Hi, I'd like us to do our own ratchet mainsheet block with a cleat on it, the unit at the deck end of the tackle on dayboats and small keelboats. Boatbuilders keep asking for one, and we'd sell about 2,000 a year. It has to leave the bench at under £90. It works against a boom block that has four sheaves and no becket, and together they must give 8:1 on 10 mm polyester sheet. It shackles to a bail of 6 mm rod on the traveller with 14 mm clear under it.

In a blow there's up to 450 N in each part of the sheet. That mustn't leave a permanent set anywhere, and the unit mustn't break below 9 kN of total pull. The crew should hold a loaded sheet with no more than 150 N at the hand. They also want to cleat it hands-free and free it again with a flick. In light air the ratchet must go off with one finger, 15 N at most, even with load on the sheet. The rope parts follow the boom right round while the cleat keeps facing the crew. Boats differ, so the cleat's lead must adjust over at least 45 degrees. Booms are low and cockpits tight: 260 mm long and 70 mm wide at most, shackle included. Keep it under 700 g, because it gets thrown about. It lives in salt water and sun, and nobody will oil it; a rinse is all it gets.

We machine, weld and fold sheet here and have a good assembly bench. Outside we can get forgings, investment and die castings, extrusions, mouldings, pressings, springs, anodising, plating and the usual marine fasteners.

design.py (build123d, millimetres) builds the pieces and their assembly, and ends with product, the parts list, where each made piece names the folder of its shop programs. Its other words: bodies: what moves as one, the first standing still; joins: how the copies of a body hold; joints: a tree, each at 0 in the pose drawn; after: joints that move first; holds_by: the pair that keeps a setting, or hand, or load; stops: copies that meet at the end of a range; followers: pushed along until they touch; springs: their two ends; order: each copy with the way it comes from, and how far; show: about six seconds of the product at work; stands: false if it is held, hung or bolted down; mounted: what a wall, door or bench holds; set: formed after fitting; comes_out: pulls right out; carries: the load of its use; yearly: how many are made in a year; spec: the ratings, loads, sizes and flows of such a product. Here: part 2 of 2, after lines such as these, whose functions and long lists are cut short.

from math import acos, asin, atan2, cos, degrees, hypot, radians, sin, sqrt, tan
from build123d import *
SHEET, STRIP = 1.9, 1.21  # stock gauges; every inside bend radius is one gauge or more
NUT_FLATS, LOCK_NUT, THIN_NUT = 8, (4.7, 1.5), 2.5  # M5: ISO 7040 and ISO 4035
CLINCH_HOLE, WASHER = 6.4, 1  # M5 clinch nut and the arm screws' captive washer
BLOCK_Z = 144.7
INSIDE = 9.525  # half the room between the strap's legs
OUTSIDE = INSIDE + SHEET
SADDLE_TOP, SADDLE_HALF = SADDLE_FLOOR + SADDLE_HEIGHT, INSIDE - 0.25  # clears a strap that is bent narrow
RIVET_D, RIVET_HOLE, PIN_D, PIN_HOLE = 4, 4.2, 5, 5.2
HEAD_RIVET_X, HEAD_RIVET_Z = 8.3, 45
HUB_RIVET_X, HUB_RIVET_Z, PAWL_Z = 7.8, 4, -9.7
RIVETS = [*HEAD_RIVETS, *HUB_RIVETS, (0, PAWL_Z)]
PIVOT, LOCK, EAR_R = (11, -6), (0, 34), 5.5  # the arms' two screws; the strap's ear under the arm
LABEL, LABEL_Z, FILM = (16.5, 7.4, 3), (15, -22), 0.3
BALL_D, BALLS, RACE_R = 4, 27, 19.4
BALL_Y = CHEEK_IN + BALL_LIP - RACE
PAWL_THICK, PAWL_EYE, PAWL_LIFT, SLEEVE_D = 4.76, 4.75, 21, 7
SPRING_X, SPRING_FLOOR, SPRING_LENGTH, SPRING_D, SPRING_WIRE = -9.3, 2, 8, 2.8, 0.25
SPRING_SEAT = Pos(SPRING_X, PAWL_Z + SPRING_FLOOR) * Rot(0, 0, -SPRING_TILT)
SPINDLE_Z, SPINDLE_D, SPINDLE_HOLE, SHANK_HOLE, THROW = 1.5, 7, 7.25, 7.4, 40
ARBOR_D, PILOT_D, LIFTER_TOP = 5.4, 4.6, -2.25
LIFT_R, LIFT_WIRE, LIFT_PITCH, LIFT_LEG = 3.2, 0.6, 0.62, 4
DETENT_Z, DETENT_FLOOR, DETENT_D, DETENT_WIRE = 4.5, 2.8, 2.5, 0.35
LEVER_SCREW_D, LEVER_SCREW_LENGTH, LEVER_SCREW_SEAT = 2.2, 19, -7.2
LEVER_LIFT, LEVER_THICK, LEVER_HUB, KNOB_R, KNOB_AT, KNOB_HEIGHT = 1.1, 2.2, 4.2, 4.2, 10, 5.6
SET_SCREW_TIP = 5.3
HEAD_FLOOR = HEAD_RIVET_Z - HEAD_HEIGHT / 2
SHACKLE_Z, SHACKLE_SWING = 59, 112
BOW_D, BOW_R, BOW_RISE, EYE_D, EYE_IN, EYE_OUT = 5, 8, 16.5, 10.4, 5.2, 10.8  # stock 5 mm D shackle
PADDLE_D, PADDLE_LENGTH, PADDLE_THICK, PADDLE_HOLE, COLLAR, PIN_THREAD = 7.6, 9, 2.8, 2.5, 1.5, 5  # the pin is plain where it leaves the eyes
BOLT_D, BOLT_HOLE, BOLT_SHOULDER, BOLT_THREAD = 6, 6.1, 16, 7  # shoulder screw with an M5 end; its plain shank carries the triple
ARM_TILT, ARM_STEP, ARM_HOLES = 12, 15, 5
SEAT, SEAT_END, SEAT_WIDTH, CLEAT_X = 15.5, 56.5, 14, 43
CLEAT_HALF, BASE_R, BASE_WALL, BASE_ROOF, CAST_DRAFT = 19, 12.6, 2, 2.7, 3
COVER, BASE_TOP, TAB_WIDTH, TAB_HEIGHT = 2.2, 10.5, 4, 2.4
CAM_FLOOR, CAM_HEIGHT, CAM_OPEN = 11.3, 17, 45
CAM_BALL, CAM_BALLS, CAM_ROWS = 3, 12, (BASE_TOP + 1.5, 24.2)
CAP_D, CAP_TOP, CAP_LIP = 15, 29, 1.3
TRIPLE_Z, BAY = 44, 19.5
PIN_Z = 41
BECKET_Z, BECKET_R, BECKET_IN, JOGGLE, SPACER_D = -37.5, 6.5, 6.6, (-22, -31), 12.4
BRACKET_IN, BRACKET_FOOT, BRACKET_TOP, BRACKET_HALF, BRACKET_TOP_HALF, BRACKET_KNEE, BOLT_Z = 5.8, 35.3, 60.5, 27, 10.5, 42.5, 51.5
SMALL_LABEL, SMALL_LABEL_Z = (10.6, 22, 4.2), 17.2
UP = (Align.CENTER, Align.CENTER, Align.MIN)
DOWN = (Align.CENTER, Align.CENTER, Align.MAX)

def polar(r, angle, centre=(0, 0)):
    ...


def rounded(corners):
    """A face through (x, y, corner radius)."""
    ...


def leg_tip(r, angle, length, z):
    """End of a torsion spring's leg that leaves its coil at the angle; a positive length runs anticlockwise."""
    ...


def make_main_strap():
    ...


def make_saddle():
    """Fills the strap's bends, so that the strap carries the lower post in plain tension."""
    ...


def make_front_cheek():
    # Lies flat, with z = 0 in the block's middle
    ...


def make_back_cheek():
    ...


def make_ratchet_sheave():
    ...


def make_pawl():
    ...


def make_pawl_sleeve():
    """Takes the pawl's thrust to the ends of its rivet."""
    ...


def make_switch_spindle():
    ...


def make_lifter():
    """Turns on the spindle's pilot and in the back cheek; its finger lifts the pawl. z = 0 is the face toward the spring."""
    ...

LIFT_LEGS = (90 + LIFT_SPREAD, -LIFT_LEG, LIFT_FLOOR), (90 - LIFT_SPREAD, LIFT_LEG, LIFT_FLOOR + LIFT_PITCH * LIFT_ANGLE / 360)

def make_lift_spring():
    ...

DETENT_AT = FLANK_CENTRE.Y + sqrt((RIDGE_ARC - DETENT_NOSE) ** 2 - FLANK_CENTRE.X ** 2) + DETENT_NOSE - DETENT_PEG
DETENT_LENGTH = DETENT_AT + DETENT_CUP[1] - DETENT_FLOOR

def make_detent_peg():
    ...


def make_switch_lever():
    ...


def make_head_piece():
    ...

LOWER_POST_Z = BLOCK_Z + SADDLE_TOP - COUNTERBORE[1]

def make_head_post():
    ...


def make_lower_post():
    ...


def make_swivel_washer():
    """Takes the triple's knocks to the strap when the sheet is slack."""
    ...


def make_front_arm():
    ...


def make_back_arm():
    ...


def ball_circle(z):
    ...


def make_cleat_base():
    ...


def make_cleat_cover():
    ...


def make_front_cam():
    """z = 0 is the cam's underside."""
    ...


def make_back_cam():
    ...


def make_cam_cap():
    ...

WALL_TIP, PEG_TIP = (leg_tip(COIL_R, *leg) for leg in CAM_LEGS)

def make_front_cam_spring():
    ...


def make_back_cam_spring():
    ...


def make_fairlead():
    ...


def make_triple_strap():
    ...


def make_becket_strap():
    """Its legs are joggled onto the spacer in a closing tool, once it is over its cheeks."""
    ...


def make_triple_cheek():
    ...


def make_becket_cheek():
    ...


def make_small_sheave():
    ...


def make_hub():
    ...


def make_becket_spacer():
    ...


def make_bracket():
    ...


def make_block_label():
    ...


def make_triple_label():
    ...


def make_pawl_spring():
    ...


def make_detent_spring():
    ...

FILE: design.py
# ---- standard parts, without threads and knurls
def make_shackle():
    with BuildPart() as shackle:
        with GridLocations(0, EYE_IN + EYE_OUT, 1, 2):
            Cylinder(EYE_D / 2, EYE_OUT - EYE_IN, rotation=(90, 0, 0))
        fillet(shackle.edges().filter_by(GeomType.CIRCLE), 1.2)
        with BuildLine(Plane.YZ) as bow:
            Line((-BOW_R, 0), (-BOW_R, BOW_RISE))
            CenterArc((0, BOW_RISE), BOW_R, 180, -180)
            Line((BOW_R, BOW_RISE), (BOW_R, 0))
        with BuildSketch():
            with Locations((0, -BOW_R)):
                Circle(BOW_D / 2)
        sweep(path=bow.wire())
        for y in (-BOW_R, BOW_R):  # the legs swell into the eyes
            for z, across, along in ((1.5, 0.42 * EYE_D, BOW_D / 2 + 0.1), (EYE_D, BOW_D / 2 - 0.1, BOW_D / 2 - 0.2)):
                with BuildSketch(Plane((0, y, z))):
                    Ellipse(across, along)
            loft()
        with Locations(Plane.XZ):
            Cylinder(PIN_D / 2, 2 * EYE_OUT, align=UP, mode=Mode.SUBTRACT)  # M5
            Cylinder(PIN_HOLE / 2, 2 * EYE_OUT, align=DOWN, mode=Mode.SUBTRACT)
    return shackle.part

def make_shackle_pin():
    r, tip = PIN_D / 2, -2 * EYE_OUT
    with BuildPart() as pin:
        with BuildSketch(Plane.XZ):
            add(rounded([(0, tip, 0), (r - 0.6, tip, 0), (r, tip + 0.6, 0), (r, 0, 0), (PADDLE_D / 2, 0, 0), (PADDLE_D / 2, PADDLE_LENGTH, 3.4), (0, PADDLE_LENGTH, 0)]))
        revolve(axis=Axis.Z)
        with Locations([(side * (PADDLE_THICK + PADDLE_D) / 2, 0, COLLAR) for side in (-1, 1)]):
            Box(PADDLE_D, 2 * PADDLE_D, PADDLE_LENGTH, align=UP, mode=Mode.SUBTRACT)
        with Locations(Plane.YZ * Pos(0, PADDLE_LENGTH - PADDLE_D / 2)):
            Cylinder(PADDLE_HOLE / 2, PADDLE_D, mode=Mode.SUBTRACT)
    return pin.part


def make_shank(d, length):
    with BuildPart() as shank:
        Cylinder(d / 2, length, align=DOWN)
        chamfer(shank.edges().sort_by(Axis.Z)[0], 0.12 * d)
    return shank.part


def make_button_screw(length):
    with BuildPart() as screw:
        with BuildSketch(Plane.XZ):
            with BuildLine():
                Polyline((1.9, 2.75), (0, 2.75), (0, 0), (4.75, 0), (4.75, 0.4))
                RadiusArc((4.75, 0.4), (1.9, 2.75), -5)
            make_face()
        revolve(axis=Axis.Z)
        add(make_shank(5, length))
        with BuildSketch(Plane.XY.offset(2.75)):
            RegularPolygon(1.5, 6, major_radius=False)
        extrude(amount=-2, mode=Mode.SUBTRACT)
    return screw.part


def make_arm_screw():
    with BuildPart() as screw:
        add(make_button_screw(8))
        Cylinder(5, WASHER, align=DOWN)
    return screw.part


def make_set_screw():
    with BuildPart() as screw:
        add(make_shank(4, 6))
        with BuildSketch():
            RegularPolygon(1, 6, major_radius=False)
        extrude(amount=-2.3, mode=Mode.SUBTRACT)
    return screw.part


def make_hexagon(height):
    with BuildPart() as hexagon:
        Cylinder(NUT_FLATS / 2 + 0.65, height, align=UP)
        chamfer(hexagon.edges().filter_by(GeomType.CIRCLE), 0.6)
        with BuildSketch():
            RegularPolygon(NUT_FLATS / 2, 6, major_radius=False)
        extrude(amount=height, mode=Mode.INTERSECT)
    return hexagon.part


def make_lock_nut():
    height, collar = LOCK_NUT
    with BuildPart() as nut:
        add(make_hexagon(height))
        with Locations((0, 0, height)):
            Cone(3.75, 3.2, collar, align=UP)
        Hole(2.5)
    return nut.part


def make_thin_nut():
    with BuildPart() as nut:
        add(make_hexagon(THIN_NUT))
        Hole(2.5)
    return nut.part


def make_clinch_nut():
    with BuildPart() as nut:
        Cylinder(4.35, 2, align=UP)
        chamfer(nut.edges().filter_by(GeomType.CIRCLE), 0.2)
        Cylinder(CLINCH_HOLE / 2, 0.9, align=DOWN)
        Hole(2.5)
    return nut.part


def make_lever_screw():
    r, length = LEVER_SCREW_D / 2, LEVER_SCREW_LENGTH
    with BuildPart() as screw:
        with BuildSketch(Plane.XZ):
            Polygon((0, -length), (0.2, -length), (r, 1.6 * r - length), (r, 0), (2.1, 0), (2.1, 1.05), (1.4, 1.85), (0, 1.85), align=None)
        revolve(axis=Axis.Z)
        with Locations((0, 0, 1.85)):
            with PolarLocations(0, 2, angular_range=180):
                Box(2, 0.5, 2, mode=Mode.SUBTRACT)
    return screw.part


def make_cross_bolt():
    with BuildPart() as bolt:
        Cylinder(5, 4.5, align=UP)
        chamfer(bolt.edges().sort_by(Axis.Z)[-1], 0.4)
        Cylinder(BOLT_D / 2, BOLT_SHOULDER, align=DOWN)
        add(make_shank(5, BOLT_SHOULDER + BOLT_THREAD))
        with BuildSketch(Plane.XY.offset(4.5)):
            RegularPolygon(1.5, 6, major_radius=False)
        extrude(amount=-2.5, mode=Mode.SUBTRACT)
    return bolt.part


def make_rivet(d, grip):
    """Semi-tubular, as set: oval head on z = 0, rolled end under the grip."""
    r = d / 2
    with BuildPart() as rivet:
        with BuildSketch(Plane.XZ):
            with BuildLine():
                Polyline((0, 0.3 * d), (0, 0.4 * d - grip), (0.65 * r, 0.2 * d - grip), (0.65 * r, -grip))
                ThreePointArc((0.65 * r, -grip), (1.1 * r, -grip - 0.2 * d), (1.5 * r, -grip))
                Polyline((1.5 * r, -grip), (r, -grip), (r, 0), (1.7 * r, 0), (1.7 * r, 0.07 * d))
                TangentArc((0, 0.3 * d), (1.7 * r, 0.07 * d), tangent=(1, 0))
            make_face()
        revolve(axis=Axis.Z)
    return rivet.part


# ---- places
FRONT, BACK = Rot(90, 0, 0), Rot(-90, 0, 0)  # z toward the front or the back
BLOCK, TRIPLE = Pos(0, 0, BLOCK_Z), Pos(0, 0, TRIPLE_Z)
FLAT = BLOCK * FRONT
SWITCH = FLAT * Pos(0, SPINDLE_Z) * Rot(0, 0, -THROW / 2)
DETENT = SWITCH * Pos(0, 0, DETENT_Z) * BACK
ARMS = FLAT * Pos(*PIVOT) * Rot(0, 0, -ARM_TILT)
CLEAT = ARMS * Pos(CLEAT_X, SEAT) * BACK
POSTS = [CLEAT * Pos(0, side * CLEAT_HALF) for side in (-1, 1)]
BAYS = [TRIPLE * Pos(0, k * BAY) for k in (-1, 0, 1)]
FACES = [FRONT, Rot(0, 0, 180) * FRONT]
FLANK = BRACKET_IN + SHEET


def at(place, *point):
    return list((place * Pos(*point)).position)


def way(place, *direction):
    return list((place * Pos(*direction)).position - place.position)


def screw_places(point, depth):
    return [FLAT * Pos(*point, depth), FLAT * Pos(*point, -depth) * Rot(180, 0, 0)]


def copies(name, first, last=None):
    return [f"{name}-{k}" for k in range(first, (last or first) + 1)]


if __name__ == "__main__":
    sheave_ball, cam_ball, thin_nut, clinch_nut = Sphere(BALL_D / 2), Sphere(CAM_BALL / 2), make_thin_nut(), make_clinch_nut()
    block_rivet, head_pin = make_rivet(RIVET_D, 2 * OUTSIDE), make_rivet(PIN_D, 2 * FLANK)
    arm_screw, cleat_screw, cap = make_arm_screw(), make_button_screw(35), make_cam_cap()
    triple_strap, triple_cheek, becket_cheek = make_triple_strap(), make_triple_cheek(), make_becket_cheek()
    small_sheave, hub, label = make_small_sheave(), make_hub(), make_block_label()
    assembly = Compound(children=[
        BLOCK * Pos(0, 0, SHACKLE_Z) * make_shackle(),  # Shackle-1
        BLOCK * Pos(0, EYE_OUT, SHACKLE_Z) * BACK * make_shackle_pin(),  # Shackle pin-1
        BLOCK * Pos(0, 0, HEAD_FLOOR) * make_head_post(),  # Head post-1
        BLOCK * Pos(0, 0, HEAD_RIVET_Z) * make_head_piece(),  # Head piece-1
        FLAT * Pos(0, HEAD_RIVET_Z, SET_SCREW_TIP + 6) * make_set_screw(),  # Swivel lock screw-1
        BLOCK * make_main_strap(),  # Main strap-1
        BLOCK * Pos(0, 0, SADDLE_TOP) * make_saddle(),  # Saddle-1
        FLAT * make_front_cheek(),  # Front cheek-1
        FLAT * make_back_cheek(),  # Back cheek-1
        FLAT * make_ratchet_sheave(),  # Ratchet sheave-1
        *[FLAT * Pos(*polar(RACE_R, 360 * k / BALLS), y) * sheave_ball for y in (BALL_Y, -BALL_Y) for k in range(BALLS)],  # Sheave ball
        FLAT * Pos(0, PAWL_Z) * make_pawl(),  # Pawl-1
        FLAT * Pos(0, PAWL_Z) * make_pawl_sleeve(),  # Pawl sleeve-1
        FLAT * SPRING_SEAT * BACK * make_pawl_spring(),  # Pawl spring-1
        SWITCH * make_switch_spindle(),  # Switch spindle-1
        DETENT * Pos(0, 0, DETENT_FLOOR) * make_detent_spring(),  # Detent spring-1
        DETENT * Pos(0, 0, DETENT_AT) * make_detent_peg(),  # Detent peg-1
        SWITCH * make_lift_spring(),  # Lift spring-1
        SWITCH * Pos(0, 0, LIFTER_TOP) * make_lifter(),  # Lifter-1

        SWITCH * Pos(0, 0, OUTSIDE + LEVER_LIFT) * make_switch_lever(),  # Switch lever-1
        SWITCH * Pos(0, 0, LEVER_SCREW_SEAT) * Rot(180, 0, 0) * make_lever_screw(),  # Lever screw-1
        *[screw_places(point, OUTSIDE)[1] * block_rivet for point in RIVETS],  # Block rivet
        *[place * thin_nut for point in (PIVOT, LOCK) for place in screw_places(point, INSIDE - THIN_NUT)],  # Arm nut
        *[FLAT * Pos(0, z, OUTSIDE) * label for z in LABEL_Z],  # Block label
        ARMS * Pos(0, 0, OUTSIDE) * make_front_arm(),  # Front arm-1
        ARMS * Pos(0, 0, -OUTSIDE) * make_back_arm(),  # Back arm-1
        *[place * arm_screw for place in screw_places(PIVOT, OUTSIDE + SHEET + WASHER)],  # Pivot screw
        *[place * arm_screw for place in screw_places(LOCK, OUTSIDE + SHEET + WASHER)],  # Lock screw
        CLEAT * make_cleat_cover(),  # Cleat cover-1
        CLEAT * make_cleat_base(),  # Cleat base-1
        POSTS[0] * Pos(0, 0, CAM_FLOOR) * make_front_cam(),  # Front cam-1
        POSTS[1] * Pos(0, 0, CAM_FLOOR) * make_back_cam(),  # Back cam-1
        POSTS[0] * make_front_cam_spring(),  # Front cam spring-1
        POSTS[1] * make_back_cam_spring(),  # Back cam spring-1
        *[post * Pos(*polar(ball_circle(z), 360 * k / CAM_BALLS), z) * cam_ball for z in CAM_ROWS for post in POSTS for k in range(CAM_BALLS)],  # Cam ball
        *[post * Pos(0, 0, CAP_TOP) * cap for post in POSTS],  # Cam cap
        CLEAT * Pos(0, 0, CAP_TOP) * make_fairlead(),  # Fairlead-1
        *[post * Pos(0, 0, CAP_TOP + STRIP) * cleat_screw for post in POSTS],  # Cleat screw
        *[post * Pos(0, 0, -SHEET) * Rot(180, 0, 0) * clinch_nut for post in POSTS],  # Cleat nut
        Pos(0, 0, LOWER_POST_Z) * Rot(180, 0, 90) * make_lower_post(),  # Lower post-1
        TRIPLE * Pos(0, 0, BRACKET_TOP) * make_swivel_washer(),  # Swivel washer-1
        TRIPLE * make_bracket(),  # Bracket-1
        TRIPLE * Pos(FLANK - BOLT_SHOULDER, 0, BOLT_Z) * Rot(0, -90, 90) * make_cross_bolt(),  # Cross bolt-1
        TRIPLE * Pos(FLANK, 0, BOLT_Z) * Rot(0, 90, 90) * make_lock_nut(),  # Cross nut-1
        *[bay * Pos(FLANK, 0, PIN_Z) * Rot(0, 90, 0) * head_pin for bay in BAYS],  # Head pin
        *[bay * triple_strap for bay in BAYS[::2]],  # Triple strap
        BAYS[1] * make_becket_strap(),  # Becket strap-1
        *[bay * face * triple_cheek for bay in BAYS[::2] for face in FACES],  # Triple cheek
        *[BAYS[1] * face * becket_cheek for face in FACES],  # Becket cheek
        *[bay * FRONT * hub for bay in BAYS],  # Hub
        *[bay * FRONT * small_sheave for bay in BAYS],  # Small sheave
        TRIPLE * Pos(0, 1.5 * BAY) * BACK * make_rivet(PIN_D, 3 * BAY),  # Axle-1
        TRIPLE * Pos(0, 0, BECKET_Z) * FRONT * make_becket_spacer(),  # Becket spacer-1
        TRIPLE * Pos(0, BECKET_IN + STRIP, BECKET_Z) * BACK * make_rivet(PIN_D, 2 * (BECKET_IN + STRIP)),  # Becket pin-1
        BAYS[0] * FRONT * Pos(0, SMALL_LABEL_Z, BAY / 2) * make_triple_label(),  # Triple label-1
    ])


def made(name, material, finish, **more):
    return {name: {"folder": name.lower().replace(" ", "_"), "material": material, "finish": finish, **more}}


STEEL, BRIGHT, NYLON, ACETAL = "stainless steel 316", "polished stainless steel", "PA6-GF30", "acetal (POM)"

BLACK, GREY, CAST = "#26272b plastic", "#a4a5a8 plastic", "#85848a anodised"
A4 = {"material": STEEL, "finish": BRIGHT}
X, Y, Z = [1, 0, 0], [0, 1, 0], [0, 0, 1]
AHEAD, BELOW = [0, -1, 0], [0, 0, -1]
CLEAT_UP, CLEAT_DOWN = way(CLEAT, 0, 0, 1), way(CLEAT, 0, 0, -1)
UNSCREWED = 360 * 10  # a lock screw clear of its arm


def m5(start, end, male=True):
    return {"threads": [{"male": male, "d": 5, "pitch": 0.8, "from": start, "to": end}]}


def put(names, direction=None, travel=40):
    return {"put": [names] if isinstance(names, str) else names, **({"from": direction, "travel": travel} if direction else {})}


def bay_steps(k, cheeks, strap):
    return {"group": f"bay {k}", "steps": [put(cheeks[1]), put(f"Hub-{k}", AHEAD), put(f"Small sheave-{k}", AHEAD), put(cheeks[0], AHEAD), put(strap, Z, 90)]}


product = {
    "name": "Marine mainsheet ratchet block with cam cleat and triple becket block",
    "yearly": 2000,
    "pieces": {
        # The main strap's sheet is cold rolled to at least 350 MPa proof
        **{k: v for name in ("Head post", "Main strap", "Saddle", "Front arm", "Back arm", "Fairlead", "Lower post", "Swivel washer", "Bracket", "Triple strap") for k, v in made(name, STEEL, BRIGHT).items()},
        **{k: v for name in ("Head piece", "Pawl", "Pawl sleeve", "Detent peg", "Hub") for k, v in made(name, STEEL, "stainless steel").items()},
        **made("Becket strap", STEEL, BRIGHT, set=True),
        **made("Front cheek", NYLON, BLACK), **made("Back cheek", NYLON, BLACK), **made("Triple cheek", NYLON, BLACK), **made("Becket cheek", NYLON, BLACK),
        **made("Ratchet sheave", "aluminium 6061-T6", "black anodised"),
        **made("Switch spindle", ACETAL, BLACK), **made("Lifter", NYLON, BLACK), **made("Switch lever", NYLON, "#f23a2e plastic"),
        **made("Small sheave", ACETAL, GREY), **made("Becket spacer", ACETAL, GREY),
        **made("Cleat cover", NYLON, BLACK), **made("Cam cap", NYLON, BLACK),
        **made("Cleat base", "aluminium A380", CAST), **made("Front cam", "aluminium A380", CAST), **made("Back cam", "aluminium A380", CAST),
        **{k: v for name in ("Pawl", "Detent", "Lift", "Front cam", "Back cam") for k, v in made(f"{name} spring", "stainless spring steel 301", "stainless steel").items()},
        **made("Block label", "PVC", "#2f6cc0 plastic"), **made("Triple label", "PVC", "#2f6cc0 plastic"),
        "Sheave ball": {"bought": "acetal bearing ball 4 mm", "material": ACETAL, "finish": "white plastic", "grams": 0.05},
        "Cam ball": {"bought": "acetal bearing ball 3 mm", "material": ACETAL, "finish": "white plastic", "grams": 0.02},
        "Shackle": {"bought": "forged stainless D shackle 5 mm, working load 600 kg", "grams": 14, **m5([0, -EYE_OUT, 0], [0, -EYE_IN, 0], male=False), **A4},
        "Shackle pin": {"bought": "screw pin supplied with the 5 mm D shackle", "grams": 5, **m5([0, 0, -2 * EYE_OUT], [0, 0, PIN_THREAD - 2 * EYE_OUT]), **A4},
        "Lever screw": {"bought": "TAPPING 2.2x19", **A4},
        # Screws and nuts are A4-70; set screw, arm screws and cleat screws have a nylon locking patch
        "Swivel lock screw": {"bought": "ISO4026 M4x6", **A4}, "Arm nut": {"bought": "ISO4035 M5", **A4},
        **dict.fromkeys(("Pivot screw", "Lock screw"), {"bought": "stainless button head screw M5x8 with captive washer", "grams": 2.5, **m5([0, 0, -WASHER], [0, 0, -8]), **A4}),
        "Cleat screw": {"bought": "ISO7380 M5x35", **A4},
        "Cleat nut": {"bought": "CLINCH M5", **A4},
        "Cross bolt": {"bought": "stainless shoulder screw 6 x 16, M5", "grams": 7, **m5([0, 0, -BOLT_SHOULDER], [0, 0, -BOLT_SHOULDER - BOLT_THREAD]), **A4},
        "Cross nut": {"bought": "ISO7040 M5", **A4},
        "Block rivet": {"bought": "stainless semi-tubular rivet 4 x 25", "set": True, **A4},
        "Head pin": {"bought": "stainless semi-tubular rivet 5 x 18", "set": True, **A4},
        "Becket pin": {"bought": "stainless semi-tubular rivet 5 x 18", "set": True, **A4},
        "Axle": {"bought": "stainless semi-tubular rivet 5 x 62", "set": True, **A4},
    },
    "bodies": {
        "block": ["Main strap-1"],
        "post": ["Head post-1"], "shackle": ["Shackle-1", "Shackle pin-1"], "swivel lock": ["Swivel lock screw-1"],
        "ratchet sheave": ["Ratchet sheave-1"], "pawl": ["Pawl-1"],
        "switch": ["Switch spindle-1", "Switch lever-1", "Lever screw-1", "Detent spring-1", "Lift spring-1"], "detent": ["Detent peg-1"], "lifter": ["Lifter-1"],
        "front lock": ["Lock screw-1"], "back lock": ["Lock screw-2"],
        "arms": ["Front arm-1", "Back arm-1", "Cleat cover-1", "Cleat base-1", "Fairlead-1", "Front cam spring-1", "Back cam spring-1",
                 *copies("Cam ball", 1, 4 * CAM_BALLS), *copies("Cam cap", 1, 2), *copies("Cleat screw", 1, 2), *copies("Cleat nut", 1, 2)],
        "front cam": ["Front cam-1"], "back cam": ["Back cam-1"],
        "triple": ["Lower post-1", "Swivel washer-1", "Bracket-1", "Cross bolt-1", "Cross nut-1", "Becket strap-1", "Axle-1", "Becket spacer-1", "Becket pin-1", "Triple label-1",
                   *copies("Head pin", 1, 3), *copies("Triple strap", 1, 2), *copies("Triple cheek", 1, 4), *copies("Becket cheek", 1, 2), *copies("Hub", 1, 3)],
        **{f"sheave {k}": [f"Small sheave-{k}"] for k in (1, 2, 3)},
    },
    "joins": [
        ["Cleat nut-1", "Front arm-1", "press"], ["Cleat nut-2", "Back arm-1", "press"],
        *[[plugged, "Cleat base-1", "press"] for plugged in ("Cleat cover-1", *copies("Cam cap", 1, 2))],
        *[[rivet, "Main strap-1", "stake"] for rivet in copies("Block rivet", 1, len(RIVETS))],
        *[[pin, "Bracket-1", "stake"] for pin in copies("Head pin", 1, 3)],
        ["Axle-1", "Triple strap-1", "stake"], ["Becket pin-1", "Becket strap-1", "stake"],
        ["Block label-1", "Main strap-1", "glue"], ["Block label-2", "Main strap-1", "glue"], ["Triple label-1", "Triple strap-1", "glue"],
    ],
    "joints": [
        {"name": "head swivel", "type": "hinge", "on": "block", "moves": "post", "at": at(BLOCK, 0, 0, HEAD_RIVET_Z), "axis": Z},
        {"name": "shackle", "type": "hinge", "on": "post", "moves": "shackle", "at": at(BLOCK, 0, 0, SHACKLE_Z), "axis": Y, "range": [-SHACKLE_SWING, SHACKLE_SWING], "holds_by": "load"},
        # Run in, the set screw stops the head swivel at 0 or 90 degrees; it can also be taken right out
        {"name": "swivel lock", "type": "screw", "on": "block", "moves": "swivel lock", "at": at(FLAT, 0, HEAD_RIVET_Z, INSIDE), "axis": Y, "pitch": 0.7, "range": [0, 1380]},
        # Turns one way only while the pawl is down
        {"name": "haul", "type": "hinge", "on": "block", "moves": "ratchet sheave", "at": at(BLOCK, 0, 0, 0), "axis": Y},
        {"name": "pawl", "type": "hinge", "on": "block", "moves": "pawl", "at": at(BLOCK, 0, 0, PAWL_Z), "axis": Y, "range": [0, PAWL_LIFT + 1]},
        {"name": "switch", "type": "hinge", "on": "block", "moves": "switch", "at": at(SWITCH, 0, 0, 0), "axis": AHEAD, "range": [0, THROW], "holds_by": ["Detent peg-1", "Front cheek-1"]},
        {"name": "detent", "type": "slide", "on": "switch", "moves": "detent", "at": at(DETENT, 0, 0, DETENT_AT), "axis": way(DETENT, 0, 0, 1), "range": [-2, 0]},
        # Thrown under load, the switch leaves the lifter behind; the lift spring brings it after when the load drops
        {"name": "lifter", "type": "hinge", "on": "switch", "moves": "lifter", "at": at(SWITCH, 0, 0, LIFTER_TOP), "axis": Y, "range": [0, THROW], "after": {"switch": THROW}},
        *[{"name": name, "type": "screw", "on": "block", "moves": name, "at": at(place, 0, 0, 0), "axis": way(place, 0, 0, 1), "pitch": 0.8, "range": [0, UNSCREWED], "comes_out": True}
          for name, place in zip(("front lock", "back lock"), screw_places(LOCK, OUTSIDE))],
        # The pivot screws are eased as well, and the arms lock only at their five holes
        {"name": "cleat angle", "type": "hinge", "on": "block", "moves": "arms", "at": at(ARMS, 0, 0, 0), "axis": AHEAD, "range": [-2 * ARM_STEP, 2 * ARM_STEP],
         "after": {"front lock": UNSCREWED, "back lock": UNSCREWED}, "holds_by": ["Lock screw-1", "Front arm-1"]},
        {"name": "front cam", "type": "hinge", "on": "arms", "moves": "front cam", "at": at(POSTS[0], 0, 0, CAM_FLOOR), "axis": CLEAT_DOWN, "range": [0, CAM_OPEN]},
        {"name": "back cam", "type": "hinge", "on": "arms", "moves": "back cam", "at": at(POSTS[1], 0, 0, CAM_FLOOR), "axis": CLEAT_UP, "range": [0, CAM_OPEN]},
        {"name": "lower swivel", "type": "hinge", "on": "block", "moves": "triple", "at": [0, 0, LOWER_POST_Z], "axis": Z},
        *[{"name": f"sheave {k}", "type": "hinge", "on": "triple", "moves": f"sheave {k}", "at": at(bay, 0, 0, 0), "axis": Y} for k, bay in enumerate(BAYS, 1)],
    ],
    "stops": [
        {"joint": "switch", "at": 0, "between": ["Switch spindle-1", "Front cheek-1"]}, {"joint": "switch", "at": THROW, "between": ["Switch spindle-1", "Front cheek-1"]},
        {"joint": "lifter", "at": 0, "between": ["Lifter-1", "Switch spindle-1"]},
        *[{"joint": cam.lower(), "at": end, "between": [f"{cam}-1", f"{stop}-1"]}
          for cam, other in (("Front cam", "Back cam"), ("Back cam", "Front cam")) for end, stop in ((0, other), (CAM_OPEN, "Cleat base"))],
    ],
    "followers": [
        {"joint": "pawl", "between": ["Pawl-1", "Ratchet sheave-1", "Lifter-1"], "toward": -1},
        {"joint": "detent", "between": ["Detent peg-1", "Front cheek-1"], "toward": 1},
    ],
    "springs": [
        {"copy": "Pawl spring-1", "from": ["block", at(FLAT * SPRING_SEAT, 0, SPRING_LENGTH, 0)], "to": ["pawl", at(FLAT * SPRING_SEAT, 0, 0, 0)]},
        {"copy": "Detent spring-1", "from": ["switch", at(DETENT, 0, 0, DETENT_FLOOR)], "to": ["detent", at(DETENT, 0, 0, DETENT_FLOOR + DETENT_LENGTH)]},
        {"copy": "Lift spring-1", "from": ["switch", at(SWITCH, *leg_tip(LIFT_R, *LIFT_LEGS[1]))], "to": ["lifter", at(SWITCH, *leg_tip(LIFT_R, *LIFT_LEGS[0]))]},
        *[{"copy": f"{cam} spring-1", "from": ["arms", at(post, WALL_TIP[0], side * WALL_TIP[1], WALL_TIP[2])], "to": [cam.lower(), at(post, PEG_TIP[0], side * PEG_TIP[1], PEG_TIP[2])]}
          for cam, post, side in (("Front cam", POSTS[0], 1), ("Back cam", POSTS[1], -1))],
    ],
    "order": [
        # The block is stacked face down, on a jig whose peg steadies the spindle
        put("Front cheek-1"), put(copies("Sheave ball", 1, BALLS), Y), put("Ratchet sheave-1", Y), put("Pawl sleeve-1", Y), put("Pawl-1", Y), put("Pawl spring-1", Y),
        {"group": "spindle", "steps": [put("Switch spindle-1"), put("Detent spring-1", way(DETENT, 0, 0, 1)), put("Detent peg-1", way(DETENT, 0, 0, 1)), put("Lift spring-1", Y), put("Lifter-1", Y)]},
        put("@spindle", Y), {"group": "head", "steps": [put("Head piece-1"), put("Head post-1", BELOW)]}, put("@head", Y),
        put(copies("Sheave ball", BALLS + 1, 2 * BALLS), Y), put("Back cheek-1", Y), put(["Arm nut-1", "Arm nut-3"], AHEAD), put(["Arm nut-2", "Arm nut-4"], Y),
        {"group": "strap", "steps": [put("Main strap-1"), put("Saddle-1", Z, 120), put("Lower post-1", Z, 120)]}, put("@strap", BELOW, 100),
        put(copies("Block rivet", 1, len(RIVETS)), Y), put("Swivel lock screw-1", AHEAD), put("Switch lever-1", AHEAD), put("Lever screw-1", Y),
        bay_steps(1, copies("Triple cheek", 1, 2), "Triple strap-1"), bay_steps(2, copies("Becket cheek", 1, 2), "Becket strap-1"), bay_steps(3, copies("Triple cheek", 3, 4), "Triple strap-2"),
        {"group": "triple", "steps": [put("@bay 2"), put("@bay 1", AHEAD), put("@bay 3", Y), put("Axle-1", Y, 70), put("Becket spacer-1", BELOW), put("Becket pin-1", Y),
                                      put("Bracket-1", Z), put(copies("Head pin", 1, 3), X)]},
        put("Swivel washer-1", BELOW), put("@triple", BELOW), put("Cross bolt-1", [-1, 0, 0]), put("Cross nut-1", X),
        *[{"group": side.lower(), "steps": [put(f"{side} arm-1"), put(f"Cleat nut-{k}", CLEAT_DOWN, 12)]} for k, side in enumerate(("Front", "Back"), 1)],
        put("@front", AHEAD), put("@back", Y), put(["Pivot screw-1", "Lock screw-1"], AHEAD), put(["Pivot screw-2", "Lock screw-2"], Y),
        {"group": "cleat", "steps": [put("Cleat base-1"), put(copies("Cam ball", 1, 2 * CAM_BALLS), CLEAT_UP), put("Front cam-1", CLEAT_UP), put("Back cam-1", CLEAT_UP),
                                     put(copies("Cam ball", 2 * CAM_BALLS + 1, 4 * CAM_BALLS), CLEAT_UP), put(copies("Cam cap", 1, 2), CLEAT_UP),
                                     put(["Front cam spring-1", "Back cam spring-1"], CLEAT_DOWN), put("Cleat cover-1", CLEAT_DOWN)]},
        put("@cleat", CLEAT_UP, 50), put("Fairlead-1", CLEAT_UP), put(copies("Cleat screw", 1, 2), CLEAT_UP),
        put("Shackle-1", Z), put("Shackle pin-1", Y), put([*copies("Block label", 1, 2), "Triple label-1"], AHEAD),
    ],
    "show": [
        {"move": {"haul": 180, "sheave 1": 65, "sheave 2": 130, "sheave 3": 195, "front cam": 35, "back cam": 35}, "seconds": 2},
        {"move": {"front cam": 0, "back cam": 0}, "seconds": 0.6},
        {"move": {"switch": THROW}, "seconds": 0.6},
        {"move": {"haul": 0, "sheave 1": 0, "sheave 2": 0, "sheave 3": 0, "lower swivel": 90, "head swivel": 90}, "seconds": 1.8},
        {"move": {"switch": 0, "lower swivel": 0, "head swivel": 0}, "seconds": 1},
    ],
    # Eight rope parts of 500 N make the working load. The rope's end pulls on the becket pin through its spacer; the ratchet sheave also turns the part that runs to the cleat
    "carries": [{"on": copies("Small sheave", 1, 3), "newtons": 3000}, {"on": ["Becket pin-1"], "newtons": 500}, {"on": ["Ratchet sheave-1"], "newtons": 1000}],
    "spec": {"size": [None, 65, 235], "use": "marine, outdoor, salt water",
             "loads": [{"on": "Cleat base-1", "newtons": 500, "way": way(CLEAT, -1, 0, 0), "at": at(CLEAT, 0, 0, BASE_TOP + 5)}, {"joint": "switch", "newtons": 50}]},
    "stands": False,
    "mounted": ["Shackle-1"],
}
